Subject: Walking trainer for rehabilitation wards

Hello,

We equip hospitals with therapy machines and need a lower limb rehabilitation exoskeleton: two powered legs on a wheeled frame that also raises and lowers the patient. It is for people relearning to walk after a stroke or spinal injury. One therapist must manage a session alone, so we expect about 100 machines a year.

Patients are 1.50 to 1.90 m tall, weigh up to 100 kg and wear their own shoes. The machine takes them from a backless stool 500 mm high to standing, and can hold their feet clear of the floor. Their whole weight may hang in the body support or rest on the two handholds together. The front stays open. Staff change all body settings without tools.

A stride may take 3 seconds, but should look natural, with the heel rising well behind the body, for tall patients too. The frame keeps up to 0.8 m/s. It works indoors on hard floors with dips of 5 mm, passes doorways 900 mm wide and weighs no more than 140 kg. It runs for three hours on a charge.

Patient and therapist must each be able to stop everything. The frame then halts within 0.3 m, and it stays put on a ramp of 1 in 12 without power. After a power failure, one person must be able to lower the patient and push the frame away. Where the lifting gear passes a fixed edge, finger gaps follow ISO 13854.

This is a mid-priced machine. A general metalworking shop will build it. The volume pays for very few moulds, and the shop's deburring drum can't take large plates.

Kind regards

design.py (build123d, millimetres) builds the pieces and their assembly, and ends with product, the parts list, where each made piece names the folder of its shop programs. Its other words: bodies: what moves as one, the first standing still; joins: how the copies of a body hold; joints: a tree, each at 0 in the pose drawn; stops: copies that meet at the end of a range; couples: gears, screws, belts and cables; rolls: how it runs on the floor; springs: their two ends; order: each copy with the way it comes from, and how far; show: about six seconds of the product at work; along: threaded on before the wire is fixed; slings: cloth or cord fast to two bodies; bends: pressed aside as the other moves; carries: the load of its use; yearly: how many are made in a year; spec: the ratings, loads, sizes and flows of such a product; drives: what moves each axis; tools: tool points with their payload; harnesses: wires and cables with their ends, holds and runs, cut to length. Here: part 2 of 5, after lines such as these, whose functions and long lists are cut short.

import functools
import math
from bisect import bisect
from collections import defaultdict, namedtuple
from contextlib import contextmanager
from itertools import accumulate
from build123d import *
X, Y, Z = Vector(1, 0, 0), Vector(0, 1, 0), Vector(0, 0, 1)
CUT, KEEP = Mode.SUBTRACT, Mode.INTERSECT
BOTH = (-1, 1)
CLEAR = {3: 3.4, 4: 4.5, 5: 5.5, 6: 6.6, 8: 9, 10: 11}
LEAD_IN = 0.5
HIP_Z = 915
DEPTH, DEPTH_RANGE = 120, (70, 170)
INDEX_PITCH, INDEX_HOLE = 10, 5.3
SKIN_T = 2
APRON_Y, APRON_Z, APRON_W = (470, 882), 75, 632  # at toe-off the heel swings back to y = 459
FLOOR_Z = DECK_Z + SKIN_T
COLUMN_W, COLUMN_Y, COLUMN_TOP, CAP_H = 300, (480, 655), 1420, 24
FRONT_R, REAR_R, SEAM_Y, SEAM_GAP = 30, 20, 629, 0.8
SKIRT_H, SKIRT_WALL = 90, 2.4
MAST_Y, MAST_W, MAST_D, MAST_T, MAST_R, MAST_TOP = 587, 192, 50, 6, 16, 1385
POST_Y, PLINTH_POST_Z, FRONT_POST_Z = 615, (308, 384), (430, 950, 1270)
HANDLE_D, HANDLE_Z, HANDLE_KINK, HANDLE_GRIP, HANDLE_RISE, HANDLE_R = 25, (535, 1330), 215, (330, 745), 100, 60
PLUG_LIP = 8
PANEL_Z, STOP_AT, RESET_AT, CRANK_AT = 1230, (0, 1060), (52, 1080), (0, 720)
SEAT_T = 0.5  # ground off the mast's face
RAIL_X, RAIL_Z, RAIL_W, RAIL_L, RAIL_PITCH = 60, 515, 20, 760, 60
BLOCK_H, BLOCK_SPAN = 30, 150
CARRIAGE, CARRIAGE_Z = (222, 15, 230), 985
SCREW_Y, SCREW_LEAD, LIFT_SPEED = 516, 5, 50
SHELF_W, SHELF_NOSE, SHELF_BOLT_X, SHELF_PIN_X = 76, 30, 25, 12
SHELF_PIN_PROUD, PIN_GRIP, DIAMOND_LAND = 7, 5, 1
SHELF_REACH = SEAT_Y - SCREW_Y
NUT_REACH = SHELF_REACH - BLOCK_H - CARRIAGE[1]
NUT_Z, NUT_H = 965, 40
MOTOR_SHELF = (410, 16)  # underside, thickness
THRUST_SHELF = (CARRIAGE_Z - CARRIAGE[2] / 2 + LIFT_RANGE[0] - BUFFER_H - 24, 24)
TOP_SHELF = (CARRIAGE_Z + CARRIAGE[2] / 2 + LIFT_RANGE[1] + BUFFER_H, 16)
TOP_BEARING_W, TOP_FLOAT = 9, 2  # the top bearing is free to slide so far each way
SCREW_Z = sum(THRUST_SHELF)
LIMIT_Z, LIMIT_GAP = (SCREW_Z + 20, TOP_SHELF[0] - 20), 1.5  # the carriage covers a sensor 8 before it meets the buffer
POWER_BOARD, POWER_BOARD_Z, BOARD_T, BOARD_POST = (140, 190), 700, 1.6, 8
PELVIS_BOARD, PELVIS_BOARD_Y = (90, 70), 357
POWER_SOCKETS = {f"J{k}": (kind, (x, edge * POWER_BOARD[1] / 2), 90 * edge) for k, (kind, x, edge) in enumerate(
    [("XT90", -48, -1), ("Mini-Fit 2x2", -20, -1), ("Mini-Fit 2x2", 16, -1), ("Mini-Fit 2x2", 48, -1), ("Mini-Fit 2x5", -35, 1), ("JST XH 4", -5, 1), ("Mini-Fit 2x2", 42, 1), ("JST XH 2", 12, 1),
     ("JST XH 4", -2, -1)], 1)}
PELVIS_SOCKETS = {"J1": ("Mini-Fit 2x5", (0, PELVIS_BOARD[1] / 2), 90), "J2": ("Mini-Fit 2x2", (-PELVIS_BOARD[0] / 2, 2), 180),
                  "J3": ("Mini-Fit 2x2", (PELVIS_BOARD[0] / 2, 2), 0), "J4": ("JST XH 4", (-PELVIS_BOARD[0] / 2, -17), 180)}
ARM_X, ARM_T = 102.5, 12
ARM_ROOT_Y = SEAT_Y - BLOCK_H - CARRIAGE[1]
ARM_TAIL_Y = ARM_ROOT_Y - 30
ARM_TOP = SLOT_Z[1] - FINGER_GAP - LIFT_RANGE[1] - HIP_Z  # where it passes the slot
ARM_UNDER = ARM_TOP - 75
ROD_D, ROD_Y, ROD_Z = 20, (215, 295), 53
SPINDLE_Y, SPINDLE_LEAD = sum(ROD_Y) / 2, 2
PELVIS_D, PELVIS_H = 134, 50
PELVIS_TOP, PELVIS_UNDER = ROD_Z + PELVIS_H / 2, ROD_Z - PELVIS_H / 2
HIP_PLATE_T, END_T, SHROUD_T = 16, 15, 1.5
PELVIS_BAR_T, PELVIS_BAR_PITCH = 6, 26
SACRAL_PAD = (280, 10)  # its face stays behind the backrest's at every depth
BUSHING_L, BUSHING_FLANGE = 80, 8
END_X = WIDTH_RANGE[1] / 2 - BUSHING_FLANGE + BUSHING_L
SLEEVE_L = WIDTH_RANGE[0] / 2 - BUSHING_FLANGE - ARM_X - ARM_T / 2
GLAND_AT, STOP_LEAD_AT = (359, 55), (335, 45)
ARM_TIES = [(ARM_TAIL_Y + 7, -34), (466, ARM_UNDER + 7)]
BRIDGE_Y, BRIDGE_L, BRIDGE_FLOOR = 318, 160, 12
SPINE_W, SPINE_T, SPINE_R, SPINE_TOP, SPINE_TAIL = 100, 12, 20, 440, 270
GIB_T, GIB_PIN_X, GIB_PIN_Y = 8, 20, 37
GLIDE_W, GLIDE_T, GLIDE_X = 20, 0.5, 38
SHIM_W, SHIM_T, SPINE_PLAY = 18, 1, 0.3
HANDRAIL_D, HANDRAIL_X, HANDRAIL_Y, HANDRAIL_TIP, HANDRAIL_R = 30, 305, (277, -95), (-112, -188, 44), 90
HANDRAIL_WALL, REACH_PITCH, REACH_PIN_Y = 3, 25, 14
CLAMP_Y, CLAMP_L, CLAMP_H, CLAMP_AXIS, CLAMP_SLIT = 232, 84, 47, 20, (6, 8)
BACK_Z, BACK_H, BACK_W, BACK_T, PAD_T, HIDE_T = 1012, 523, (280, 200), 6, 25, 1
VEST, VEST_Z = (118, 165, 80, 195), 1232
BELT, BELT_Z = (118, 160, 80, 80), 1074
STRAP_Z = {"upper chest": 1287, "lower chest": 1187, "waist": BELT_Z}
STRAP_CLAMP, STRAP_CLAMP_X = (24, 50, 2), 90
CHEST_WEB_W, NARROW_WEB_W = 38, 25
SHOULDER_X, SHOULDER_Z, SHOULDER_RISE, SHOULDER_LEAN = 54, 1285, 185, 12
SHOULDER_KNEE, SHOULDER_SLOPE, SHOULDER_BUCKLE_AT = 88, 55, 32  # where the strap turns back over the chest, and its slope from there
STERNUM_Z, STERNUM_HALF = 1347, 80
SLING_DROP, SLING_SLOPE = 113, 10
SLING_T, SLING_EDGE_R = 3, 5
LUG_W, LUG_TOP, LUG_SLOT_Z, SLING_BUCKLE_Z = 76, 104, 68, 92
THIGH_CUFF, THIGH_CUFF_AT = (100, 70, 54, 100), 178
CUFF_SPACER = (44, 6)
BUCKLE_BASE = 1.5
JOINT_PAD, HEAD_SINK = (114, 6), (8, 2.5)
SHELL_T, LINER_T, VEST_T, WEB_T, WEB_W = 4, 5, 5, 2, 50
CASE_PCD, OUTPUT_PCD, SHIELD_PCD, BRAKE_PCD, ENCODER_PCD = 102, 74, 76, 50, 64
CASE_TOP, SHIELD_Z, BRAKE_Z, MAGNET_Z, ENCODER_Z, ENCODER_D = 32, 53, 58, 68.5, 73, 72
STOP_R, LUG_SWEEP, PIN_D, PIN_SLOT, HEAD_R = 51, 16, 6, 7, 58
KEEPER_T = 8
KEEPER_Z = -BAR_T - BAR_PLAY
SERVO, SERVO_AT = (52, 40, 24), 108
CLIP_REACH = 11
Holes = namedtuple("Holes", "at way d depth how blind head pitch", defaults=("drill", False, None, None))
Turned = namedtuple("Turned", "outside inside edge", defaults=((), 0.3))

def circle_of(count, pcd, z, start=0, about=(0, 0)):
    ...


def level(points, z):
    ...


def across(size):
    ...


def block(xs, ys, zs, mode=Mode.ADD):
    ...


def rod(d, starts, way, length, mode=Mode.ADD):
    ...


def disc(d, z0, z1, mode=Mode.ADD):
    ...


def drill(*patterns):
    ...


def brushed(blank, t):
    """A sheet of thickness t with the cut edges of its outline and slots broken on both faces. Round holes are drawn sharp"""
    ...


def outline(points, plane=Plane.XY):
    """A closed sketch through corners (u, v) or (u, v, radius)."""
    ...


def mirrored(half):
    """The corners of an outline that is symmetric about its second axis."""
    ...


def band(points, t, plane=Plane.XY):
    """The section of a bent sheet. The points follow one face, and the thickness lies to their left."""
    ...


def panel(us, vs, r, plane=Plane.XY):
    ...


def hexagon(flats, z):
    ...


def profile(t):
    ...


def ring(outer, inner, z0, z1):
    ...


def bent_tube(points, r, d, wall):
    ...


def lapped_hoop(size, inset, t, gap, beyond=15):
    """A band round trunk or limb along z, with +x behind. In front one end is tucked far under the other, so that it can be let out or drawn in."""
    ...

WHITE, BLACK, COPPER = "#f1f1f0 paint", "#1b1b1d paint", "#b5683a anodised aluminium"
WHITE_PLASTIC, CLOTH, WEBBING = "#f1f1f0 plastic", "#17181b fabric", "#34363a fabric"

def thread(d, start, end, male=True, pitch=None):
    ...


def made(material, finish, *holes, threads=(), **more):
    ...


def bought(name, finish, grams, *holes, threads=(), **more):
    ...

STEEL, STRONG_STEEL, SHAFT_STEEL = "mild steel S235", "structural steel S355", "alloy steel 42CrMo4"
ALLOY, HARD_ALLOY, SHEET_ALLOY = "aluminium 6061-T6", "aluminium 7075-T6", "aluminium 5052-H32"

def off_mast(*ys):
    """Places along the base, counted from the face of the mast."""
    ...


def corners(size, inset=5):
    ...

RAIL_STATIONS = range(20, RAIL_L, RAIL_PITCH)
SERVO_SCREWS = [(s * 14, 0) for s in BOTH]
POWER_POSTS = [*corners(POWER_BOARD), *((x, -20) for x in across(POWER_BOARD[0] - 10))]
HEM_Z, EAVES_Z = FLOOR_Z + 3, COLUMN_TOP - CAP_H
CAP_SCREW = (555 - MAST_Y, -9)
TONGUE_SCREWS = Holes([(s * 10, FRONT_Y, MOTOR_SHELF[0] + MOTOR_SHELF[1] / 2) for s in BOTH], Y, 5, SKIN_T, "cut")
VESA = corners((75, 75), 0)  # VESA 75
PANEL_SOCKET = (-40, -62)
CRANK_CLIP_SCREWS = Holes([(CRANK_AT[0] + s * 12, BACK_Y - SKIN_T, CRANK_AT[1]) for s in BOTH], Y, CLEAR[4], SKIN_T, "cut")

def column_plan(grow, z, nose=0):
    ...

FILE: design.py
CAP_INSERTS = [Holes([(s * (COLUMN_W / 2 - SKIN_T), *CAP_SCREW)], X * -s, 5, 10, "cut") for s in BOTH]
CRANK_PORT = Holes([(0, SCREW_Y - MAST_Y, CAP_H)], -Z, 20, 3, "cut")


@made("PA12", WHITE)
def make_column_cap():
    with BuildPart() as part:
        extrude(column_plan(0, 0), CAP_H)
        fillet(part.edges().group_by(Axis.Z)[-1], 16)
        extrude(column_plan(-SKIN_T - 0.4, 0), -16)
        with BuildPart(mode=CUT) as room:
            extrude(column_plan(-SKIN_T - 2.6, -16), CAP_H + 13.5)
            fillet(room.edges().group_by(Axis.Z)[-1], 12)
        for h in CAP_INSERTS:
            rod(12, h.at, h.way, h.depth)
        drill(*CAP_INSERTS, CRANK_PORT)
    return part.part


@bought("silicone blanking plug for a 20 mm hole", "#f1f1f0 rubber", 3, material="silicone")
def make_crank_port_plug():
    with BuildPart() as part:
        revolve(profile(Turned([(CRANK_PORT.d + 0.4, -6, 0), (26, 0, 1.5)], edge=LEAD_IN)), Axis.Z)
    return part.part


CRANK_HEX, CRANK_ARM, CRANK_OFF = 10, 110, 14


@bought("hand crank 110 mm with hexagon socket 10", "zinc steel", 160)
def make_lowering_crank():
    """Goes through the cap onto the ball screw, and winds the patient down against the slipping brake with 25 N, 5 mm a turn"""
    with BuildPart() as part:
        rod(10, [(-CRANK_ARM / 2, 0, 0)], X, CRANK_ARM)
        rod(20, [(CRANK_ARM / 2, 0, -8)], Z, 80)
        rod(16, [(-CRANK_ARM / 2, 0, 8)], -Z, 60)
        extrude(Pos(-CRANK_ARM / 2, 0) * hexagon(CRANK_HEX + 0.2, -52), 14, mode=CUT)
    return part.part


CRANK_CLIP_TAPS = Holes([(x - CRANK_AT[0], -CRANK_OFF, 0) for x, _, _ in CRANK_CLIP_SCREWS.at], Y, 4, 7, "tap")


@bought("nylon tool clip for 10 mm rod, with two M4 inserts", "black plastic", 10, CRANK_CLIP_TAPS)
def make_crank_clip():
    with BuildPart() as part:
        block(across(36), (-CRANK_OFF, 2), across(14))
        rod(10, [(-18, 0, 0)], X, 36, CUT)
        block(across(36), (0, 2), across(10), CUT)  # its lips are left off
        drill(CRANK_CLIP_TAPS)
    return part.part


SKIRT_ROWS = [(-8, 16, -11), (12, 9.5, -5.7), (30, 6, -3.2), (55, 2.9, -1.3), (SKIRT_H, 0.05, 0), (SKIRT_H + 8, -0.5, 0.2)]  # inside: height, flare all round, less of it in front for the heels


def skirt_form(wall):
    with BuildPart() as part:
        loft([column_plan(grow + wall, z, nose) for z, grow, nose in SKIRT_ROWS])
    return part.part


@made("ABS", WHITE_PLASTIC)
def make_column_skirt():
    """Blends the column into the deck. A bead of adhesive fills the wedge behind its upper rim."""
    with BuildPart() as part:
        add(skirt_form(SKIRT_WALL))
        add(skirt_form(0), mode=CUT)
        block(across(2 * COLUMN_W), off_mast(APRON_Y[0], SEAM_Y), (HEM_Z - FLOOR_Z, SKIRT_H), KEEP)
    return part.part


HANDLE_X, HANDLE_SPAN = MAST_W / 2 + PLUG_LIP, HANDLE_Z[1] - HANDLE_Z[0]
HANDLE_HALF = [(0, 0, HANDLE_SPAN / 2), (HANDLE_KINK - HANDLE_X, 0, HANDLE_SPAN / 2), (HANDLE_GRIP[0] - HANDLE_X, HANDLE_GRIP[1] - POST_Y, HANDLE_SPAN / 2 - HANDLE_RISE)]
HANDLE_PATH = [*HANDLE_HALF, *((x, y, -z) for x, y, z in reversed(HANDLE_HALF))]
RAIL_WALL = 2


@made(STEEL, WHITE)
def make_rear_handle():
    return bent_tube(HANDLE_PATH, HANDLE_R, HANDLE_D, RAIL_WALL)


HANDLE_PLUG = Turned([(HANDLE_D, -PLUG_LIP, 0), (HANDLE_D - 2 * RAIL_WALL - 0.2, 0, 14)], [(10, -PLUG_LIP, 14)], LEAD_IN)


@made(STEEL, WHITE, threads=[thread(10, (0, 0, -PLUG_LIP), (0, 0, 14), False)])
def make_handle_plug():
    with BuildPart() as part:
        revolve(profile(HANDLE_PLUG), Axis.Z)
    return part.part


@bought("plastic collar for 25 mm tube, 40 x 8", WHITE_PLASTIC, 6)
def make_handle_collar():
    """Covers the notch where a rear handle leaves the column."""
    with BuildPart() as part:
        revolve(outline([(HANDLE_D / 2 + 0.1, 0), (20, 0), (20, 8, 5), (HANDLE_D / 2 + 0.1, 8)], Plane.XZ), Axis.Z)
    return part.part


PANEL_TAPS = Holes(level(VESA, 0), Z, 4, 8, "tap")


@bought("touch panel computer 10.1 inch, 18 to 60 V 15 W, with CAN port, VESA 75", "#2a2c30 plastic", 1300, PANEL_TAPS)
def make_panel_computer():
    with BuildPart() as part:
        extrude(panel(across(256), across(176), 12), 34)
        fillet(part.edges().group_by(Axis.Z)[-1], 3)
        block(across(218), across(137), (33, 34), CUT)
        with Locations((-PANEL_SOCKET[0], PANEL_SOCKET[1])):
            Box(10.1, 10.1, 18, mode=CUT)  # Mini-Fit 2x2
        drill(PANEL_TAPS)
    return part.part


BARREL_L = 30
BARREL_THREAD = [thread(22, (0, 0, 0), (0, 0, -BARREL_L), pitch=1)]  # for the standard 22 mm panel hole


def mushroom(d, neck):
    return outline([(0, -BARREL_L), (neck / 2, -BARREL_L), (neck / 2, 0), (neck / 2 + 4, 0), (neck / 2 + 4, 5), (neck / 2 - 2, 5), (neck / 2 - 2, 11), (d / 2, 11), (d / 2, 21, 7), (0, 21)], Plane.XZ)


@bought("emergency stop button 22 mm, latching, 2 NC, 60 V 3 A", "#c8201a plastic", 45, threads=BARREL_THREAD)
def make_helper_stop_button():
    with BuildPart() as part:
        revolve(mushroom(40, 22), Axis.Z)
    return part.part


@bought("push button 22 mm, momentary, 1 NO, 60 V 3 A", "#1f5fb8 plastic", 25, threads=BARREL_THREAD)
def make_reset_button():
    with BuildPart() as part:
        revolve(profile(Turned([(22, -BARREL_L, 0), (29, 0, 7), (22, 7, 10)], edge=1)), Axis.Z)
    return part.part


@bought("rotary battery switch 22 mm, 60 V 50 A", "#8d8f92 plastic", 70, threads=BARREL_THREAD)
def make_main_switch():
    with BuildPart() as part:
        revolve(profile(Turned([(22, -BARREL_L, 0), (44, 0, 8)], edge=1)), Axis.Z)
        extrude(panel(across(42), across(10), 4), 20)
    return part.part


@bought("charging socket 22 mm, 3 pins, 60 V 5 A, with cap", "black plastic", 25, threads=BARREL_THREAD)
def make_charge_socket():
    with BuildPart() as part:
        revolve(profile(Turned([(22, -BARREL_L, 0), (30, 0, 3), (24, 3, 9)], edge=1)), Axis.Z)
    return part.part


@bought("panel nut M22x1", "black plastic", 3, threads=[thread(22, (0, 0, 0), (0, 0, 5), False, 1)])
def make_panel_nut():
    with BuildPart() as part:
        extrude(hexagon(27, 0), 5)
        disc(22, 0, 5, CUT)
    return part.part


# ---------------------------------------------------------------- lift

RAIL_HOLES = Holes([(0, -17.5, z) for z in RAIL_STATIONS], Y, 6, 17.5, head=(9.5, 8.5))


def rail_section(play, z):
    half = RAIL_W / 2 + play
    return outline(mirrored([(half, 0), (half, -7), (half - 3, -9), (half - 3, -12), (half, -14), (half, -17.5 - play)]), Plane.XY.offset(z))


@bought("linear guide rail HGR20 x 760", "steel", 1675)
def make_guide_rail():
    with BuildPart() as part:
        extrude(rail_section(0, 0), RAIL_L, dir=Z)
        drill(RAIL_HOLES)
    return part.part


BLOCK_TAPS = Holes([(x, -BLOCK_H, z) for x, z in corners((32, 36), 0)], Y, 5, 7, "tap")


@bought("linear guide ball carriage HGH20CA", "steel", 300, BLOCK_TAPS)
def make_guide_block():
    with BuildPart() as part:
        block(across(44), (-BLOCK_H, -4.6), across(77.5))
        extrude(rail_section(0.04, 0), 40, both=True, mode=CUT)
        drill(BLOCK_TAPS)
    return part.part


def pin_seats(t, reach):
    return Holes([(s * SHELF_PIN_X, reach, t / 2) for s in BOTH], -Y, PIN_D + 0.01, 8, "ream", True)


@bought("straight diamond locating pin 6 x 12, hardened, shank m6, head f7 x 7 with lands of 1", "steel", 2, material="bearing steel 100Cr6")
def make_diamond_pin():
    """Its two lands stand square to the line to the round dowel: it keeps a shelf or the nut bracket from turning, and lets the holes' distance differ by 0.09."""
    d = PIN_D - 0.02
    with BuildPart() as part:
        revolve(profile(Turned([(d, 0, SHELF_PIN_PROUD), (PIN_D, SHELF_PIN_PROUD, SHELF_PIN_PROUD + PIN_GRIP)], edge=LEAD_IN)), Axis.Z)
        with BuildSketch():
            Circle(PIN_D)
            add(outline(mirrored([(DIAMOND_LAND / 2, -PIN_D / 2), (PIN_D / 3, 0), (DIAMOND_LAND / 2, PIN_D / 2)])), mode=CUT)
        extrude(amount=SHELF_PIN_PROUD, mode=CUT)
    return part.part


def shelf_mount(t):
    return Holes([(s * SHELF_BOLT_X, SHELF_REACH, t / 2) for s in BOTH], -Y, 8, 18, "tap", True), pin_seats(t, SHELF_REACH)


def shelf(t, reach, holes, nose=SHELF_NOSE):
    """A block round the ball screw's axis that reaches back to what carries it."""
    with BuildPart() as part:
        extrude(outline(mirrored([(SHELF_W / 2, -nose, 12), (SHELF_W / 2, reach)])), t)
        drill(*holes)
    return part.part


GEARHEAD_BOLTS = circle_of(4, 52, 0, 45)
MOTOR_SCREWS = Holes(level(GEARHEAD_BOLTS, MOTOR_SHELF[1]), -Z, CLEAR[5], MOTOR_SHELF[1])
GUARD_TAPS = [Holes([(s * SHELF_W / 2, 0, MOTOR_SHELF[1] / 2)], X * -s, 4, 9, "tap", True) for s in BOTH]
GUARD_NOSE = SCREW_Y - COLUMN_Y[0] - SKIN_T
TONGUE_TAPS = Holes([(x, SHROUD_T - GUARD_NOSE, MOTOR_SHELF[1] / 2) for x, _, _ in TONGUE_SCREWS.at], Y, 4, 9, "tap", True)


@made(ALLOY, "aluminium", MOTOR_SCREWS, Holes([(0, 0, 0)], Z, 40, MOTOR_SHELF[1], "bore"), *shelf_mount(MOTOR_SHELF[1]), *GUARD_TAPS, TONGUE_TAPS)
def make_motor_shelf():
    return shelf(MOTOR_SHELF[1], SHELF_REACH, make_motor_shelf.holes, GUARD_NOSE - SHROUD_T)


@made(SHEET_ALLOY, "aluminium")
def make_coupling_guard():
    half = SHELF_W / 2 + SHROUD_T
    with BuildPart() as part:
        extrude(band(mirrored([(-half, 28), (-half, -GUARD_NOSE, 4)]), SHROUD_T), THRUST_SHELF[0] - MOTOR_SHELF[0], dir=Z)
        rod(5, [(-half, 0, MOTOR_SHELF[1] / 2)], X, 2 * half, CUT)
        rod(5, TONGUE_TAPS.at, -Y, SHROUD_T, CUT)
    return part.part


RETAINER_BOLTS = circle_of(4, 46, 0, 45)
THRUST_TOP = [(0, 0, THRUST_SHELF[1])]


@made(ALLOY, "aluminium", Holes(THRUST_TOP, -Z, 35, 15.9, "bore", True), Holes(THRUST_TOP, -Z, 29, THRUST_SHELF[1]),
      Holes(level(RETAINER_BOLTS, THRUST_SHELF[1]), -Z, 4, 10, "tap", True), *shelf_mount(THRUST_SHELF[1]))
def make_thrust_shelf():
    return shelf(THRUST_SHELF[1], SHELF_REACH, make_thrust_shelf.holes)


@made(ALLOY, "aluminium", Holes([(0, 0, 0)], Z, 32.02, TOP_BEARING_W + 2 * TOP_FLOAT, "bore", True), Holes([(0, 0, 0)], Z, 27, TOP_SHELF[1]), *shelf_mount(TOP_SHELF[1]))
def make_top_shelf():
    """Its bore is a slip fit: the thrust bearing alone places the screw along its axis."""
    return shelf(TOP_SHELF[1], SHELF_REACH, make_top_shelf.holes)


RETAINER_HOLES = Holes(level(RETAINER_BOLTS, 2), -Z, CLEAR[4], 2, "cut")


@made("stainless steel 304", "stainless steel")
def make_bearing_retainer():
    with BuildPart() as part:
        extrude(panel(across(46), across(46), 6), 2)
        disc(30, 0, 2, CUT)
        drill(RETAINER_HOLES)
    return part.part


def plain_ring(outer, inner, z0, z1):
    with BuildPart() as part:
        revolve(ring(outer, inner, z0, z1), Axis.Z)
    return part.part


def bearing_ring(seat, race, width):
    """The balls are drawn as a ridge of the inner ring"""
    r = race / 2
    with BuildPart() as part:
        revolve(outline([(seat / 2, 0), (r, 0), (r, 1), (r + 0.3, 1), (r + 0.3, width - 1), (r, width - 1), (r, width), (seat / 2, width)], Plane.XZ), Axis.Z)
    return part.part


THRUST_BEARING = "double row angular contact ball bearing 3202-2RS, 15 x 35 x 15.9"


@bought(THRUST_BEARING, "steel", 25)
def make_thrust_bearing_inner():
    return plain_ring(22, 15, -15.9, 0)


@bought(THRUST_BEARING, "steel", 45)
def make_thrust_bearing_outer():
    return plain_ring(35, 22.1, -15.9, 0)


@bought("BEARING 6002", "steel", 10)
def make_top_bearing_inner():
    return bearing_ring(15, 20.4, TOP_BEARING_W)


@bought("BEARING 6002", "steel", 20)
def make_top_bearing_outer():
    return bearing_ring(32, 20.5, TOP_BEARING_W)


BALL_SCREW = "ball screw SFU2005 with flanged nut, safety nut and machined ends"
SCREW_L, SCREW_TIP = TOP_SHELF[0] + TOP_FLOAT - SCREW_Z, EAVES_Z + 8 - SCREW_Z
COUPLING_Z = 24  # over the gearhead's face
KEY_L, MOTOR_KEY, SCREW_KEY = 14, (5, 4, 9), (4, 3.5, 31)  # DIN 6885: size, the keyway's floor from the axis, height in the coupling


def key_form(key, z=0, mode=Mode.ADD):
    size, floor, height = key
    extrude(panel(across(size), [z + height + v for v in across(KEY_L)], size / 2, Plane.YZ.offset(floor)), size, mode=mode)


@bought("parallel key DIN 6885 A 5x5x14", "steel", 2.5)
def make_motor_key():
    with BuildPart() as part:
        key_form(MOTOR_KEY)
    return part.part


@bought("parallel key DIN 6885 A 4x4x14", "steel", 1.6)
def make_screw_key():
    with BuildPart() as part:
        key_form(SCREW_KEY)
    return part.part


@bought(BALL_SCREW, "steel", 1935, threads=[thread(15, (0, 0, -15), (0, 0, -31), pitch=1)])
def make_ball_screw():
    """Its upper end runs on to a hexagon under the column's cap, for the lowering crank."""
    with BuildPart() as part:
        revolve(profile(Turned([(11.99, -58, -31), (15, -31, 0), (20, 0, SCREW_L), (15.01, SCREW_L, SCREW_L + 11), (12, SCREW_L + 11, SCREW_TIP - 14)])), Axis.Z)
        extrude(hexagon(CRANK_HEX, SCREW_TIP), -15)
        key_form(SCREW_KEY, MOTOR_SHELF[0] + COUPLING_Z - SCREW_Z, CUT)
    return part.part


NUT_BOLTS = circle_of(4, 47, 0, 45)
BALL_NUT_HOLES = Holes(level(NUT_BOLTS, -10), Z, CLEAR[6], 10)


@bought(BALL_SCREW, "steel", 300)
def make_ball_nut():
    with BuildPart() as part:
        revolve(profile(Turned([(58, -10, 0), (35.96, 0, 41)], [(20.1, -10, 41)])), Axis.Z)
        block(across(60), across(44), (-10, 41), KEEP)
        drill(BALL_NUT_HOLES)
    return part.part


SAFETY_NUT_HOLES = Holes(level(NUT_BOLTS, -18), Z, CLEAR[6], 8)


@bought(BALL_SCREW, "bronze", 190)
def make_safety_nut():
    """Its solid thread runs clear in the groove, and takes the load if the nut loses its balls."""
    with BuildPart() as part:
        revolve(profile(Turned([(32, -38, -18), (58, -18, -10)], [(20.4, -38, -10)])), Axis.Z)
        block(across(60), across(44), (-38, -10), KEEP)
        drill(SAFETY_NUT_HOLES)
    return part.part


@bought("precision lock nut M15x1", "blackened steel", 25, threads=[thread(15, (0, 0, 0), (0, 0, -14), False, 1)])
def make_screw_lock_nut():
    with BuildPart() as part:
        disc(21, -8.5, 0)
        extrude(hexagon(22, -14), 5.5)
        disc(15, -14, 0, CUT)
    return part.part


COUPLING_TAPS = Holes([(16, 0, z) for *_, z in (MOTOR_KEY, SCREW_KEY)], -X, 5, 8.5, "tap")


@bought("fail-safe jaw coupling 32 x 40, keyed bores 14 and 12, 12 Nm", "aluminium", 70, COUPLING_TAPS)
def make_coupling():
    with BuildPart() as part:
        revolve(profile(Turned([(32, 0, 15), (30, 15, 25), (32, 25, 40)], [(14, 0, 20), (12, 20, 40)])), Axis.Z)
        for (size, floor, _), span in ((MOTOR_KEY, (0, 20)), (SCREW_KEY, (20, 40))):
            block((0, floor + size + 0.3), across(size + 0.02), span, CUT)
        drill(COUPLING_TAPS)
    return part.part


LIFT_MOTOR = "servo gear motor 48 V 200 W, planetary 5:1, 3 Nm, with spring-applied friction brake of 0.7 Nm and SPI encoder"
GEARHEAD_TAPS = Holes(GEARHEAD_BOLTS, -Z, 5, 11, "tap")


@bought(LIFT_MOTOR, "#222326 paint", 2200, GEARHEAD_TAPS)
def make_lift_motor():
    with BuildPart() as part:
        revolve(profile(Turned([(60, -55, 0), (39.97, 0, 3)])), Axis.Z)
        extrude(panel(across(60), across(60), 7, Plane.XY.offset(-55)), -130)
        disc(14.1, -20, 3, CUT)
        drill(GEARHEAD_TAPS)
    return part.part


@bought(LIFT_MOTOR, "steel", 75)
def make_lift_motor_shaft():
    with BuildPart() as part:
        revolve(profile(Turned([(13.99, -20, 42)])), Axis.Z)
        key_form(MOTOR_KEY, COUPLING_Z, CUT)
    return part.part


NUT_BRACKET_BOLTS = [(s * 28, NUT_H / 2 + t * 10) for s in BOTH for t in BOTH]


@made(ALLOY, "aluminium", Holes([(0, 0, 0)], Z, 36, NUT_H, "bore"), Holes(NUT_BOLTS, Z, 6, 14, "tap", True),
      Holes([(x, NUT_REACH, z) for x, z in NUT_BRACKET_BOLTS], -Y, 8, 18, "tap", True), pin_seats(NUT_H, NUT_REACH))
def make_nut_bracket():
    return shelf(NUT_H, NUT_REACH, make_nut_bracket.holes)


ARM_BOLT_Z = (-100, -20, 60, 100)
BLOCK_PLACES = [(s * RAIL_X, t * BLOCK_SPAN / 2) for s in BOTH for t in BOTH]
BLOCK_SCREWS = Holes([(u + x, -CARRIAGE[1], v + z) for u, v in BLOCK_PLACES for x, _, z in BLOCK_TAPS.at], Y, CLEAR[5], CARRIAGE[1])
ARM_SCREWS = Holes([(s * ARM_X, 0, z) for s in BOTH for z in ARM_BOLT_Z], -Y, CLEAR[6], CARRIAGE[1])
BRACKET_SCREWS = Holes([(x, 0, NUT_Z - CARRIAGE_Z + z) for x, z in NUT_BRACKET_BOLTS], -Y, CLEAR[8], CARRIAGE[1])
BRACKET_PINS = Holes([(s * SHELF_PIN_X, -CARRIAGE[1], NUT_Z - CARRIAGE_Z + NUT_H / 2) for s in BOTH], Y, PIN_D - 0.02, CARRIAGE[1], "ream")


@made(ALLOY, "black anodised aluminium", BLOCK_SCREWS, ARM_SCREWS, BRACKET_SCREWS, BRACKET_PINS)
def make_carriage_plate():
    with BuildPart() as part:
        extrude(panel(across(CARRIAGE[0]), across(CARRIAGE[2]), 3, Plane.XZ), CARRIAGE[1])
        drill(BLOCK_SCREWS, ARM_SCREWS, BRACKET_SCREWS, BRACKET_PINS)
    return part.part


LIMIT_NOSE, LIMIT_TAIL = MAST_T - SEAT_T + BLOCK_H - LIMIT_GAP, 11


@bought("inductive proximity sensor M12x1, flush, factor 1 (4 mm on aluminium), NC, 5 to 30 V, with lead and lock nut", "nickel", 30, threads=[thread(12, (0, 0, -LIMIT_NOSE), (0, 0, 0), pitch=1)])
def make_limit_sensor():
    with BuildPart() as part:
        disc(12, -LIMIT_NOSE, LIMIT_TAIL)
        extrude(hexagon(17, 0), 4)
    return part.part


# ---------------------------------------------------------------- electronics

SERVO_HOLES = Holes(level(SERVO_SCREWS, SERVO[2]), -Z, CLEAR[3], SERVO[2], head=(6.5, 4))
# plug, place along the drive's edge, height, edge, width and height of the mouth
SERVO_SOCKETS = {"motor": ("MR30", 0, 18, 1, 12.2, 6), "brake": ("JST PH 2", 17, 18, 1, 6.3, 5), "encoder": ("JST GH 7", -17, 18, 1, 10.6, 4.7),
                 "bus a": ("Mini-Fit 2x2", -15, 14, -1, 10.1, 10.1), "bus b": ("Mini-Fit 2x2", 15, 14, -1, 10.1, 10.1), "inputs": ("JST GH 6", 0, 18, -1, 9.3, 4.7)}


@bought("servo drive 20 to 60 V, 10 A, 20 A peak, CANopen, with brake output, 5 V sensor port for SPI or Hall signals, and two inputs", "#30343a anodised aluminium", 85)
def make_servo_drive():
    with BuildPart() as part:
        extrude(panel(across(SERVO[0]), across(SERVO[1]), 2), SERVO[2])
        for _, x, z, edge, w, h in SERVO_SOCKETS.values():
            block((x - w / 2, x + w / 2), (edge * SERVO[1] / 2, edge * (SERVO[1] / 2 - 9)), (z - h / 2, z + h / 2), CUT)
        drill(SERVO_HOLES)
    return part.part


def board_holes(points):
    return Holes(level(points, BOARD_T), -Z, 3.2, BOARD_T, "cut")


def peg_holes(sockets):
    """For the snap pegs of Mini-Fit headers, each given by its kind, mouth and heading."""
    pegs = {"Mini-Fit 2x2": [0], "Mini-Fit 2x5": across(16.8)}
    return Holes([Vector(mouth) + Vector(-6.6, off).rotate(Axis.Z, heading) for kind, mouth, heading in sockets for off in pegs.get(kind, ())], Z, 3, BOARD_T)


POWER_HOLES, PELVIS_HOLES = board_holes(POWER_POSTS), board_holes(corners(PELVIS_BOARD))
FUSE_PEG = Holes([(-52, -54, 0)], Z, 2.4, BOARD_T)
ENCODER_HOLES = board_holes(circle_of(3, ENCODER_PCD, 0, 90))


@made("FR4", "green")
def make_power_board():
    with BuildPart() as part:
        block(across(POWER_BOARD[0]), across(POWER_BOARD[1]), (0, BOARD_T))
        drill(POWER_HOLES, FUSE_PEG, peg_holes(POWER_SOCKETS.values()))
    return part.part


@made("FR4", "green")
def make_pelvis_board():
    with BuildPart() as part:
        block(across(PELVIS_BOARD[0]), across(PELVIS_BOARD[1]), (0, BOARD_T))
        drill(PELVIS_HOLES, peg_holes(PELVIS_SOCKETS.values()))
    return part.part


@made("FR4", "green")
def make_encoder_board():
    with BuildPart() as part:
        disc(ENCODER_D, 0, BOARD_T)
        drill(ENCODER_HOLES)
    return part.part


CLIP_HOLE = Holes([(0, 0, 2)], -Z, 4.3, 2)


def p_clip(d):
    """Screwed down at its origin; the cable runs along x."""
    with BuildPart() as part:
        block(across(9), (-5, CLIP_REACH), (0, 2))
        rod(d + 2, [(-4.5, CLIP_REACH, d / 2 + 1.5)], X, 9)
        rod(d, [(-4.5, CLIP_REACH, d / 2 + 1.5)], X, 9, CUT)
        drill(CLIP_HOLE)
    return part.part


CLIP_BORE = {"Lead clip": 4, "Cable clip": 7, "Trunk clip": 10}


@bought("nylon P-clip 4 mm", "black plastic", 1)
def make_lead_clip():
    return p_clip(CLIP_BORE["Lead clip"])


@bought("nylon P-clip 7 mm", "black plastic", 1)
def make_cable_clip():
    return p_clip(CLIP_BORE["Cable clip"])


@bought("nylon P-clip 10 mm", "black plastic", 1)
def make_trunk_clip():
    return p_clip(CLIP_BORE["Trunk clip"])


@bought("GLAND M16", "black plastic", 8)
def make_cable_gland():
    with BuildPart() as part:
        revolve(outline([(0, -8), (8, -8), (8, 0), (7.6, 0), (7.6, 5.5), (10.6, 5.5), (10.6, 19), (7.6, 25), (0, 25)], Plane.XZ), Axis.Z)
        extrude(hexagon(19, 0), 3.5)
        disc(7, -8, 25, CUT)
    return part.part


# ---------------------------------------------------------------- pelvis

def on_arm(points):
    return [(ARM_T / 2, y, z) for y, z in points]


def bar_taps(y, z):
    """For the pelvis bar, in the front edge of a plate whose middle lies at y, z."""
    return Holes([(0, y - PELVIS_D / 2, z + dz) for dz in across(PELVIS_BAR_PITCH)], Y, 6, 10, "tap", True)


BRIDGE_BOLT_Y, BELLY_BOLT_Y = (275, 385), (235, 390)
ARM_HOLES = [Holes(on_arm((y, ROD_Z) for y in ROD_Y), -X, ROD_D, ARM_T, "bore"),
             Holes(on_arm([(SPINDLE_Y, ROD_Z), STOP_LEAD_AT]), -X, 14, ARM_T),
             Holes(on_arm([GLAND_AT]), -X, 16, ARM_T, "tap", pitch=1.5),
             Holes(on_arm(ARM_TIES), -X, 6, ARM_T),
             Holes([(0, ARM_ROOT_Y, CARRIAGE_Z - HIP_Z + z) for z in ARM_BOLT_Z], -Y, 6, 17, "tap", True),
             Holes([(0, y, PELVIS_TOP) for y in BRIDGE_BOLT_Y], -Z, 6, 15, "tap", True),
             Holes([(0, y, PELVIS_UNDER) for y in BELLY_BOLT_Y], Z, 4, 8, "tap", True), bar_taps(SPINDLE_Y, ROD_Z)]


@made(HARD_ALLOY, "black anodised aluminium", *ARM_HOLES)
def make_carriage_arm():
    """Reaches from the carriage through a slot of the column, and carries the guide rods."""
    nose, (low, high) = SPINDLE_Y - PELVIS_D / 2, (CARRIAGE_Z - HIP_Z + z for z in across(CARRIAGE[2]))
    with BuildPart() as part:
        extrude(outline([(nose, PELVIS_UNDER, 7), (412, PELVIS_UNDER, 15), (448, ARM_UNDER, 20), (ARM_TAIL_Y, ARM_UNDER, 20), (ARM_TAIL_Y, low, 5), (ARM_ROOT_Y, low), (ARM_ROOT_Y, high),
                         (ARM_TAIL_Y, high, 5), (ARM_TAIL_Y, ARM_TOP, 15), (465, ARM_TOP, 30), (445, PELVIS_TOP, 20), (nose, PELVIS_TOP, 7)], Plane.YZ), ARM_T / 2, both=True)
        drill(*ARM_HOLES)
    return part.part


ROD_TAPS = [Holes([(0, 0, s * END_X)], Z * -s, 8, 18, "tap") for s in BOTH]


@bought("hardened linear shaft 42CrMo4, 20 g6 x 549, both ends tapped M8", "chrome", 1340, *ROD_TAPS, material=SHAFT_STEEL)
def make_guide_rod():
    with BuildPart() as part:
        revolve(profile(Turned([(ROD_D - 0.02, -END_X, END_X)], edge=LEAD_IN)), Axis.Z)
        drill(*ROD_TAPS)
    return part.part


STOP_SLEEVE = Turned([(34, 0, SLEEVE_L)], [(ROD_D + 0.05, 0, SLEEVE_L)], LEAD_IN)
SLEEVE_TAP = Holes([(17, 0, SLEEVE_L / 2)], -X, 5, 8, "tap")


@made(ALLOY, "aluminium", SLEEVE_TAP)
def make_stop_sleeve():
    """Locks a guide rod against the arm, and ends the travel of the hip at the narrowest setting"""
    with BuildPart() as part:
        revolve(profile(STOP_SLEEVE), Axis.Z)
        drill(SLEEVE_TAP)
    return part.part


BUSHING_HOLES = Holes(circle_of(4, 43, -BUSHING_FLANGE, 45), Z, CLEAR[5], BUSHING_FLANGE, head=(9, 5.1))


@bought("flanged linear plain bushing 20 x 32 x 80, bronze with graphite plugs, 30 kN static", "bronze", 350)
def make_linear_bushing():
    """The whole patient on one foot puts 5 kN, or 3 MPa, on the front one. The width is set without the patient."""
    with BuildPart() as part:
        extrude(panel(across(42), across(42), 5), -BUSHING_FLANGE)
        disc(31.98, 0, BUSHING_L - BUSHING_FLANGE)
        disc(ROD_D + 0.02, -BUSHING_FLANGE, BUSHING_L, CUT)
        drill(BUSHING_HOLES)
    return part.part


SPINDLE = "lead screw Tr12x2, left and right hand, with two bronze flange nuts"
SPINDLE_BUSH_FLANGE, SPINDLE_BUSH_SEAT, SPINDLE_PLAY, SPINDLE_FLOAT = 2, 6, 0.15, 2
SPINDLE_X = (SPINDLE_BUSH_FLANGE + SPINDLE_FLOAT - END_X, END_X - SPINDLE_BUSH_FLANGE - SPINDLE_PLAY)  # its shoulders
HANDWHEEL_X = END_X + END_T + SPINDLE_BUSH_FLANGE + SPINDLE_PLAY


@bought(SPINDLE, "steel", 430)
def make_width_screw():
    """The left end plate alone places it, between its shoulder and the handwheel, which is set with a feeler gauge and locked on the flat. The right end floats."""
    (right, left), tip = SPINDLE_X, HANDWHEEL_X + 15
    with BuildPart() as part:
        revolve(profile(Turned([(7.96, -END_X - END_T, right), (12, right, left), (7.96, left, tip)])), Axis.Z)
        block((3, 5), across(8), (HANDWHEEL_X, tip), CUT)
    return part.part


WIDTH_NUT_HOLES = Holes([(0, s * 16, -5) for s in BOTH], Z, CLEAR[4], 5)


@bought(SPINDLE, "bronze", 85)
def make_width_nut():
    with BuildPart() as part:
        extrude(panel(across(24), across(43), 8), -5)
        disc(21.96, 0, 25)
        disc(12.1, -5, 25, CUT)
        drill(WIDTH_NUT_HOLES)
    return part.part

@bought("flanged sintered bronze bush 8 x 12 x 8", "bronze", 5)
def make_width_screw_bush():
    with BuildPart() as part:
        revolve(profile(Turned([(16, -SPINDLE_BUSH_FLANGE, 0), (12.04, 0, SPINDLE_BUSH_SEAT)], [(8, -SPINDLE_BUSH_FLANGE, SPINDLE_BUSH_SEAT)])), Axis.Z)
    return part.part


def lobed(d, lobes, z):
    with BuildSketch(Plane.XY.offset(z)) as sketch:
        Circle(d / 2)
        with PolarLocations(0.58 * d, lobes):
            Circle(0.16 * d, mode=CUT)
        fillet(sketch.vertices(), 2)
    return sketch.sketch


HANDWHEEL_TAP = Holes([(10, 0, 7)], -X, 4, 7, "tap")


@bought("lobed handwheel 48 mm, bore 8, steel hub with M4 cross hole", "black plastic", 45, HANDWHEEL_TAP)
def make_handwheel():
    with BuildPart() as part:
        disc(20, 0, 16)
        extrude(lobed(48, 7, 16), 14)
        disc(8, 0, 16, CUT)
        drill(HANDWHEEL_TAP)
    return part.part


CLAMP_BOLT_Y = [CLAMP_Y - SPINDLE_Y + s * 26 for s in BOTH]
END_SCREWS = Holes([(END_T / 2, y - SPINDLE_Y, 0) for y in ROD_Y], -X, CLEAR[8], END_T)
END_TAP = Holes([(0, PELVIS_D / 2, -14)], -Y, 4, 9, "tap", True)


@made(ALLOY, WHITE, END_SCREWS, Holes([(END_T / 2, 0, 0)], -X, 12, END_T, "ream"), END_TAP, bar_taps(0, 0),
      Holes([(0, y, PELVIS_H / 2) for y in CLAMP_BOLT_Y], -Z, 6, 13, "tap", True))
def make_end_plate():
    with BuildPart() as part:
        extrude(panel(across(PELVIS_D), across(PELVIS_H), 3, Plane.YZ), END_T / 2, both=True)
        drill(*make_end_plate.holes)
    return part.part


PELVIS_BAR_SCREWS = Holes([(s * x, -PELVIS_BAR_T, z) for s in BOTH for x in (ARM_X, END_X + END_T / 2) for z in across(PELVIS_BAR_PITCH)], Y, CLEAR[6], PELVIS_BAR_T, "cut")


def cut_pelvis_bar():
    with BuildPart() as part:
        extrude(panel(across(2 * (END_X + END_T)), across(PELVIS_H), 3, Plane.XZ), PELVIS_BAR_T)
        drill(PELVIS_BAR_SCREWS)
    return part.part


@made(STRONG_STEEL, WHITE)
def make_pelvis_bar():
    """Ties the end plates to the arms, and takes the handrails' load off the guide rods"""
    return brushed(cut_pelvis_bar(), PELVIS_BAR_T)


@made("foam", "black foam")
def make_sacral_pad():
    """Closed-cell foam that keeps the patient off the pelvis bar and its screw heads"""
    width, t = SACRAL_PAD
    with BuildPart() as part:
        extrude(panel(across(width), across(PELVIS_H + 6), 10, Plane.XZ), t)
        rod(12, [(x, 0, z) for x, _, z in PELVIS_BAR_SCREWS.at if abs(x) < width / 2], -Y, t, CUT)
    return part.part


SHROUD_Y, SHROUD_TOP = PELVIS_D / 2 + SHROUD_T, PELVIS_H / 2 + SHROUD_T


@made(SHEET_ALLOY, WHITE)
def make_left_pelvis_cover():
    with BuildPart() as part:
        extrude(band([(SHROUD_Y, -PELVIS_H / 2), (SHROUD_Y, SHROUD_TOP, 4), (-PELVIS_D / 2 - PELVIS_BAR_T, SHROUD_TOP)], SHROUD_T, Plane.YZ.offset(END_T / 2)),
                END_X + END_T - ARM_X - ARM_T / 2 - 1, dir=-X)
        rod(5, END_TAP.at, Y, SHROUD_T, CUT)
        drill(Holes([(0, y, SHROUD_TOP) for y in CLAMP_BOLT_Y], -Z, CLEAR[6], SHROUD_T))
    return part.part


@made(SHEET_ALLOY, WHITE)
def make_right_pelvis_cover():
    return mirror(make_left_pelvis_cover(), Plane.YZ)


BELLY_SCREWS = Holes([(s * ARM_X, y - SPINDLE_Y, -SHROUD_T) for s in BOTH for y in BELLY_BOLT_Y], Z, 5, SHROUD_T, "cut")


@made(SHEET_ALLOY, WHITE)
def make_belly_cover():
    """Closes the pelvis from below, between the arms"""
    with BuildPart() as part:
        extrude(panel(across(2 * ARM_X + ARM_T), (-PELVIS_D / 2, BELLY_BOLT_Y[1] + 15 - SPINDLE_Y), 3), -SHROUD_T)
        drill(BELLY_SCREWS)
    return part.part


CLAMP_BOLT_X = END_X + END_T / 2 - HANDRAIL_X
CLAMP_TOP = CLAMP_H - CLAMP_AXIS
CLAMP_X = (CLAMP_BOLT_X - 9, CLAMP_AXIS)
CLAMP_SCREWS = Holes([(CLAMP_BOLT_X, y + SPINDLE_Y - CLAMP_Y, CLAMP_TOP) for y in CLAMP_BOLT_Y], -Z, CLEAR[6], CLAMP_H, head=(11, 29.5))
KNOB_HOLE = Holes([(CLAMP_BOLT_X, 0, CLAMP_TOP)], -Z, CLEAR[8], CLAMP_TOP - CLAMP_SLIT[1])
KNOB_TAP = Holes([(CLAMP_BOLT_X, 0, CLAMP_SLIT[0])], -Z, 8, 17, "tap", True)
HANDRAIL_BORE = Holes([(0, -CLAMP_L / 2, 0)], Y, HANDRAIL_D + 0.2, CLAMP_L, "bore")
REACH_PIN_TAPS = Holes([(CLAMP_X[0], s * REACH_PIN_Y, 0) for s in BOTH], X, 8, 18, "tap")
REACH_PIN_L = HANDRAIL_WALL - HANDRAIL_D / 2 - CLAMP_X[0]


def clamp_block():
    inner, outer = CLAMP_X
    with BuildPart() as part:
        extrude(outline([(inner, -CLAMP_AXIS), (outer, -CLAMP_AXIS, 12), (outer, CLAMP_TOP, 18), (inner, CLAMP_TOP, 2)], Plane.XZ), CLAMP_L / 2, both=True)
    return part.part


@made(ALLOY, "black anodised aluminium", HANDRAIL_BORE, CLAMP_SCREWS, KNOB_HOLE, KNOB_TAP, REACH_PIN_TAPS)
def make_handrail_clamp():
    """Its lower jaw is bolted down, and the knob draws the upper one across the slit onto the tube. A pin in its inner wall picks the reach."""
    with BuildPart() as part:
        add(clamp_block())
        block((CLAMP_X[0], 0), across(CLAMP_L), CLAMP_SLIT, CUT)
        drill(*make_handrail_clamp.holes)
    return part.part


@bought("star knob 40 mm with stud M8x35", "black plastic", 35, threads=[thread(8, (0, 0, 0), (0, 0, -35))])
def make_star_knob():
    with BuildPart() as part:
        revolve(profile(Turned([(8, -35, 0), (18, 0, 20)], edge=LEAD_IN)), Axis.Z)
        extrude(lobed(40, 7, 19), 14)
    return part.part


@bought("knurled thumb screw M8x20 with dog point 6 x 5", "stainless steel", 20, threads=[thread(8, (0, 0, 0), (0, 0, 5 - REACH_PIN_L))])
def make_reach_pin():
    """Screwed home on its collar, its point ends flush with the handrail's bore and can't reach the stop cable"""
    with BuildPart() as part:
        revolve(profile(Turned([(6, -REACH_PIN_L, 5 - REACH_PIN_L), (8, 5 - REACH_PIN_L, 0), (13, 0, 4), (20, 4, 9)], edge=LEAD_IN)), Axis.Z)
    return part.part


def handrail_path(s):
    bend = Vector(0, HANDRAIL_Y[1] - HANDRAIL_Y[0], 0)
    return [Vector(), bend, bend + Vector(s * HANDRAIL_TIP[0], *HANDRAIL_TIP[1:])]


# Three reaches; the holes pierce only the wall toward the patient, in the tube's neutral plane
HANDRAIL_HOLES = {s: Holes([(-s * HANDRAIL_D / 2, CLAMP_Y + REACH_PIN_Y - HANDRAIL_Y[0] - REACH_PITCH * k, 0) for k in range(3)], X * s, 6.3, HANDRAIL_D / 2) for s in BOTH}


@made(STRONG_STEEL, "#2c2d30 paint", HANDRAIL_HOLES[1])
def make_left_handrail():
    with BuildPart() as part:
        add(bent_tube(handrail_path(1), HANDRAIL_R, HANDRAIL_D, HANDRAIL_WALL))
        drill(HANDRAIL_HOLES[1])
    return part.part


@made(STRONG_STEEL, "#2c2d30 paint", HANDRAIL_HOLES[-1])
def make_right_handrail():
    return mirror(make_left_handrail(), Plane.YZ)


@bought("rubber hand grip for 30 mm tube, 120 long, open ends", "black rubber", 45, material="rubber")
def make_hand_grip():
    with BuildPart() as part:
        revolve(outline([(HANDRAIL_D / 2, -120), (17, -120), (18, -60, 400), (17, 0), (HANDRAIL_D / 2, 0)], Plane.XZ), Axis.Z)
    return part.part


@bought("domed tube plug for 30 x 3 tube", "black plastic", 5)
def make_handrail_plug():
    with BuildPart() as part:
        revolve(outline([(0, -14), (HANDRAIL_D / 2 - HANDRAIL_WALL, -14), (HANDRAIL_D / 2 - HANDRAIL_WALL, 0), (17, 0), (17, 7, 6), (0, 7)], Plane.XZ), Axis.Z)
    return part.part


@bought("flat end cap for 30 x 3 tube, with a grip for 4 mm cable", "black plastic", 3)
def make_handrail_cap():
    with BuildPart() as part:
        revolve(profile(Turned([(HANDRAIL_D - 2 * HANDRAIL_WALL, -10, 0), (HANDRAIL_D, 0, 3)], [(20, -10, 0), (4, 0, 3)], LEAD_IN)), Axis.Z)
    return part.part


BUTTON_SEAT = Turned([(HANDRAIL_D - 2 * HANDRAIL_WALL - 0.1, -12, 0), (32, 0, 4)], [(16, -12, 4)], LEAD_IN)


@made(ALLOY, "black anodised aluminium", threads=[thread(16, (0, 0, -12), (0, 0, 4), False, 1)])
def make_button_seat():
    """Holds the patient's stop button in the end of the left handrail"""
    with BuildPart() as part:
        revolve(profile(BUTTON_SEAT), Axis.Z)
    return part.part


@bought("emergency stop button 16 mm, latching, 2 NC, 60 V 3 A, with lead", "#c8201a plastic", 20, threads=[thread(16, (0, 0, 0), (0, 0, -BARREL_L), pitch=1)])
def make_patient_stop_button():
    with BuildPart() as part:
        revolve(mushroom(29, 16), Axis.Z)
    return part.part


BRIDGE_H = BRIDGE_FLOOR + SPINE_T + 2 * GLIDE_T + SPINE_PLAY - SHIM_T
GIB_BOLT_X, GIB_BOLT_Y = SPINE_W / 2 + 10, (-68, 36, 68)
GIB_BOLTS = [(s * GIB_BOLT_X, y) for s in BOTH for y in GIB_BOLT_Y]
BRIDGE_SCREWS = Holes([(s * ARM_X, y - BRIDGE_Y, BRIDGE_FLOOR) for s in BOTH for y in BRIDGE_BOLT_Y], -Z, CLEAR[6], BRIDGE_FLOOR)
BRIDGE_POSTS = Holes([(x, y + PELVIS_BOARD_Y - BRIDGE_Y, 0) for x, y in corners(PELVIS_BOARD)], Z, 3, 7, "tap", True)


@made(HARD_ALLOY, "black anodised aluminium", BRIDGE_SCREWS, BRIDGE_POSTS, Holes(level(GIB_BOLTS, BRIDGE_H), -Z, 6, 14, "tap", True))
def make_bridge():
    """Ties the arms together and guides the backrest's spine"""
    with BuildPart() as part:
        extrude(panel(across(2 * ARM_X + ARM_T), across(BRIDGE_L), 3), BRIDGE_FLOOR)
        block(across(SPINE_W + 40), across(BRIDGE_L), (0, BRIDGE_H))
        block(across(SPINE_W + 0.7), across(BRIDGE_L), (BRIDGE_FLOOR, BRIDGE_H), CUT)
        drill(*make_bridge.holes)
    return part.part


@bought("self-adhesive filled PTFE slideway tape 20 x 160 x 0.5, etched back", "#d8d2bd plastic", 4)
def make_glide_strip():
    """Lines the spine's guide above and below, so that it slides even when pulled by the top of the pad"""
    with BuildPart() as part:
        block(across(GLIDE_W), across(BRIDGE_L), (0, GLIDE_T))
    return part.part


@made("stainless steel 304", "stainless steel", Holes([(0, y, SHIM_T) for y in GIB_BOLT_Y], -Z, CLEAR[6], SHIM_T, "cut"))
def make_spine_shim():
    """Picked from sheet of 0.5 to 2 to suit the spine's plate (11.5 to 12.9, EN 10029 class A), for 0.2 to 0.5 of play"""
    with BuildPart() as part:
        extrude(panel(across(SHIM_W), across(BRIDGE_L), 3), SHIM_T)
        drill(*make_spine_shim.holes)
    return part.part


GIB_SCREWS = Holes(level(GIB_BOLTS, GIB_T), -Z, CLEAR[6], GIB_T, "cut")
GIB_TAP = Holes([(GIB_PIN_X, GIB_PIN_Y, GIB_T)], -Z, 8, GIB_T, "tap")


@made(SHEET_ALLOY, "black anodised aluminium", GIB_TAP)
def make_spine_keeper():
    with BuildPart() as part:
        with BuildSketch():
            RectangleRounded(SPINE_W + 40, BRIDGE_L, 4)
            with Locations((-GIB_PIN_X, 0)):
                SlotOverall(DEPTH_RANGE[1] - DEPTH_RANGE[0] + 7, 8, rotation=90, mode=CUT)
        extrude(amount=GIB_T)
        drill(GIB_SCREWS, GIB_TAP)
    return part.part


# The backrest's origin is the middle of the plate's lower edge, on its rear face
BACK_PLATE_Y = DEPTH + HIDE_T + PAD_T + BACK_T
SPINE_Z = HIP_Z + PELVIS_TOP + BRIDGE_FLOOR + GLIDE_T - BACK_Z
BACK_BOLTS = [(s * x, z) for s in BOTH for x, z in ((25, 75), (16, 240), (9, 410))]
SPINE_STOP = Holes([(-GIB_PIN_X, BRIDGE_Y - BACK_PLATE_Y + DEPTH - sum(DEPTH_RANGE) / 2, SPINE_Z + SPINE_T)], -Z, 4, SPINE_T, "tap")
SPINE_INDEX = Holes([(GIB_PIN_X, BRIDGE_Y + GIB_PIN_Y - BACK_PLATE_Y + DEPTH - d, SPINE_Z + SPINE_T) for d in range(DEPTH_RANGE[0], DEPTH_RANGE[1] + 1, INDEX_PITCH)], -Z, INDEX_HOLE, SPINE_T)
BACK_SCREWS = Holes([(x, SPINE_T, z) for x, z in BACK_BOLTS], -Y, CLEAR[5], SPINE_T)


def cut_spine():
    with BuildPart() as part:
        extrude(band([(0, SPINE_TOP), (0, SPINE_Z, SPINE_R + SPINE_T), (SPINE_TAIL, SPINE_Z)], SPINE_T, Plane.YZ), SPINE_W / 2, both=True)
        extrude(outline(mirrored([(SPINE_W / 2, SPINE_Z), (SPINE_W / 2, 50), (25, 240), (17, SPINE_TOP, 12)]), Plane.XZ), SPINE_TAIL, dir=Y, mode=KEEP)
        drill(*make_spine.holes)
    return part.part


@made(STRONG_STEEL, "blackened steel", SPINE_STOP, SPINE_INDEX, BACK_SCREWS)
def make_spine():
    return brushed(cut_spine(), SPINE_T)


def back_plan(grow, y):
    wide, narrow = (w / 2 + grow for w in BACK_W)
    return outline(mirrored([(wide, -grow, 40 + grow), (wide, 330, 300 + grow), (narrow, BACK_H + grow, 60 + grow)]), Plane.XZ.offset(-y))


STRAP_ANCHORS = [(s * STRAP_CLAMP_X, z - BACK_Z) for s in BOTH for z in STRAP_Z.values()]
ANCHOR_SCREWS = Holes([(0, STRAP_CLAMP[2], s * 10) for s in BOTH], -Y, CLEAR[5], STRAP_CLAMP[2], "cut")


@made(SHEET_ALLOY, BLACK, Holes([(x, 0, z) for x, z in BACK_BOLTS] + [(x, 0, z + dz) for x, z in STRAP_ANCHORS for _, _, dz in ANCHOR_SCREWS.at], -Y, 5, BACK_T, "tap"))
def make_back_plate():
    with BuildPart() as part:
        extrude(back_plan(0, 0), BACK_T)
        drill(*make_back_plate.holes)
    return part.part


@made("stainless steel 304", "stainless steel")
def make_strap_clamp():
    """Anchors a trunk strap behind the back plate"""
    with BuildPart() as part:
        extrude(panel(across(STRAP_CLAMP[0]), across(STRAP_CLAMP[1]), 4, Plane.XZ), STRAP_CLAMP[2], dir=Y)
        drill(ANCHOR_SCREWS)
    return part.part


@made("foam", "grey foam")
def make_back_foam():
    with BuildPart() as part:
        extrude(back_plan(-2, -BACK_T), PAD_T)
    return part.part


def cushion(grow):
    with BuildPart() as part:
        extrude(back_plan(grow, 0), BACK_T + PAD_T + grow)
        fillet(part.edges().group_by(Axis.Y)[0], 8 + grow)
    return part.part


@made("leather", CLOTH)
def make_back_upholstery():
    with BuildPart() as part:
        add(cushion(HIDE_T))
        add(cushion(0), mode=CUT)
    return part.part


@made("fabric", CLOTH)
def make_vest():
    """Drawn at a girth of 950; its lap and the straps' tails take 800 to 1160."""
    with BuildPart() as part:
        lapped_hoop(VEST, 0, VEST_T, WEB_T)
    return part.part


CAM_BUCKLE_L, CAM_BUCKLE_SPAN = 24, 62
BUCKLE_RISE = WEB_T + BUCKLE_BASE  # of the end that runs through a buckle, over the end that carries it


def trunk_strap(size, width, billet=False):
    """Runs from its clamp behind the back plate round one side of a band. The right one carries the buckle; the left one, the billet, runs through it and on in a long tail."""
    (a, b, r), rear = (v + WEB_T for v in size[:3]), size[0] + BACK_PLATE_Y - DEPTH + WEB_T
    front, side = -a - BUCKLE_RISE, -b - BUCKLE_RISE
    end = [(front, b, r), (front, side, r + BUCKLE_RISE), (0, side)] if billet else [(-a, b, r), (-a, -CAM_BUCKLE_L / 2)]
    with BuildPart() as part:
        extrude(band([(rear, STRAP_CLAMP_X - STRAP_CLAMP[0]), (rear, BACK_W[0] / 2 + 6, 5), (a - r + 9, b, r), *end], WEB_T), width / 2, both=True)
        rod(CLEAR[5], [(rear, STRAP_CLAMP_X, z) for _, _, z in ANCHOR_SCREWS.at], -X, WEB_T, CUT)
    return part.part


@made("fabric", WEBBING)
def make_chest_strap():
    return trunk_strap(VEST, CHEST_WEB_W)


@made("fabric", WEBBING)
def make_chest_billet():
    return trunk_strap(VEST, CHEST_WEB_W, billet=True)


@made("fabric", CLOTH)
def make_waist_belt():
    """Drawn at a girth of 930; its lap and the strap's tail take 700 to 1140."""
    with BuildPart() as part:
        lapped_hoop(BELT, 0, VEST_T, WEB_T)
    return part.part


@made("fabric", WEBBING)
def make_waist_strap():
    return trunk_strap(BELT, WEB_W)


@made("fabric", WEBBING)
def make_waist_billet():
    return trunk_strap(BELT, WEB_W, billet=True)


def on_chest(up, under=0):
    """A place up the slope of a shoulder billet, under its outer face."""
    return tuple(Vector(VEST_T - VEST[0], SHOULDER_KNEE) + Vector(up, -under).rotate(Axis.Z, SHOULDER_SLOPE))[:2]


@made("fabric", CLOTH)
def make_shoulder_strap():
    """Sewn inside the vest's back; its front end carries the buckle."""
    a, (y, z) = VEST[0] - VEST_T, on_chest(SHOULDER_BUCKLE_AT - 15, BUCKLE_RISE)
    top = y + (SHOULDER_RISE - z) / math.tan(math.radians(SHOULDER_SLOPE))
    with BuildPart() as part:
        extrude(band([(a, 0), (a, SHOULDER_RISE, 55), (top, SHOULDER_RISE, 80), (y, z)], VEST_T, Plane.YZ), WEB_W / 2 - 4, both=True)
    return part.part


@made("fabric", WEBBING)
def make_shoulder_billet():
    """Rises out of the vest's lap, where it is sewn to the end that comes from its own side."""
    with BuildPart() as part:
        extrude(band([on_chest(110), (*on_chest(0), 40), (VEST_T - VEST[0], 0)], WEB_T, Plane.YZ), NARROW_WEB_W / 2, both=True)
    return part.part


@made("fabric", WEBBING)
def make_sternum_strap():
    with BuildPart() as part:
        block((-WEB_T, 0), (-CAM_BUCKLE_L / 2, STERNUM_HALF), across(NARROW_WEB_W))
    return part.part


@made("fabric", WEBBING)
def make_sternum_billet():
    with BuildPart() as part:
        extrude(band([(0, -STERNUM_HALF), (0, -45, 20), (-BUCKLE_RISE, -20, 20), (-BUCKLE_RISE, STERNUM_HALF + 15)], WEB_T), NARROW_WEB_W / 2, both=True)
    return part.part


CUFF_FACE = KEEPER_Z - KEEPER_T - CUFF_SPACER[1]  # of a shell, in a leg's frame
SLING_FRONT = SHELL_T - THIGH_CUFF[0] - SLING_T
SLING_SIDE = THIGH_CUFF[1] - CUFF_FACE - HIP_PLATE_T - JOINT_PAD[1] - SLING_T


@made("fabric", CLOTH)
def make_right_seat_sling():
    """One for each leg: a padded loop, buckled round the root of the thigh under buttock and crotch, that a sinking patient can't slip out of.
    It swings with the thigh and hangs by its tab from the hip axis, so a stride neither slackens nor shifts it. The limb runs along z, and +y is the link's side."""
    (a, b, r), rise = (v - SHELL_T + SLING_T for v in THIGH_CUFF[:3]), SLING_T + BUCKLE_BASE
    path = [(-a, CAM_BUCKLE_L / 2), (-a, -b, r), (a, -b, r), (a, SLING_SIDE, r), (-a - rise, SLING_SIDE, r), (-a - rise, -b - SLING_T - 0.5, r + rise), (25, -b - SLING_T - 0.5)]
    with BuildPart() as part:
        with BuildPart(mode=Mode.PRIVATE) as loop:
            extrude(band(path, SLING_T), THIGH_CUFF_AT, dir=-Z)
            with BuildSketch(Plane.YZ), Locations((0, -SLING_DROP)):
                Rectangle(4 * b, WEB_W, rotation=SLING_SLOPE)
            extrude(amount=2 * a, both=True, mode=KEEP)
        thicken([face for face in loop.faces() if abs(face.normal_at().Z) < 0.1 and face.normal_at().dot(face.center()) > r], -SLING_T)
        extrude(outline(mirrored([(40, -SLING_DROP), (40, -70), (WEB_W / 2, -25), (WEB_W / 2, WEB_W / 2, 20)]), Plane.XZ.offset(-SLING_SIDE)), SLING_T, dir=-Y)
    return part.part


@made("fabric", CLOTH)
def make_left_seat_sling():
    return mirror(make_right_seat_sling(), Plane.YZ)


@made("fabric", CLOTH)
def make_sling_strap():
    """Box-stitched to a seat sling's tab on the hip axis; it rises through the hip plate's lug to the buckle that sets the sling's height"""
    inner, outer = -JOINT_PAD[1], HIP_PLATE_T + SLING_T
    with BuildPart() as part:
        extrude(band([(inner, -WEB_W), (inner, LUG_SLOT_Z, 10), (outer, LUG_SLOT_Z, 10), (outer, LUG_TOP + 50)], SLING_T, Plane.XZ), WEB_W / 2, both=True)
    return part.part


SLING_BUCKLE_SCREWS = Holes([(x, 0, 10) for x in across(CAM_BUCKLE_SPAN)], -Z, CLEAR[5], 10)


def cam_buckle(width, webbing, base=BUCKLE_BASE, cheek=3.5, holes=()):
    """A frame round webbing that runs along y; its sprung, toothed cam and the bar that it is sewn on by are drawn as part of it"""
    top = base + webbing + 7
    with BuildPart() as part:
        extrude(panel(across(width + 2 * cheek), across(CAM_BUCKLE_L), cheek / 2), top)
        block(across(width + 1), across(CAM_BUCKLE_L), (base, base + webbing), CUT)
        extrude(panel(across(width - 8), across(CAM_BUCKLE_L - 6), 3, Plane.XY.offset(top)), 1.5)
        drill(*holes)
    return part.part


@bought("steel cam buckle for 50 mm webbing, 5 kN, to screw on", "blackened steel", 70)
def make_sling_buckle():
    return cam_buckle(WEB_W, SLING_T, 0, 12, [SLING_BUCKLE_SCREWS])
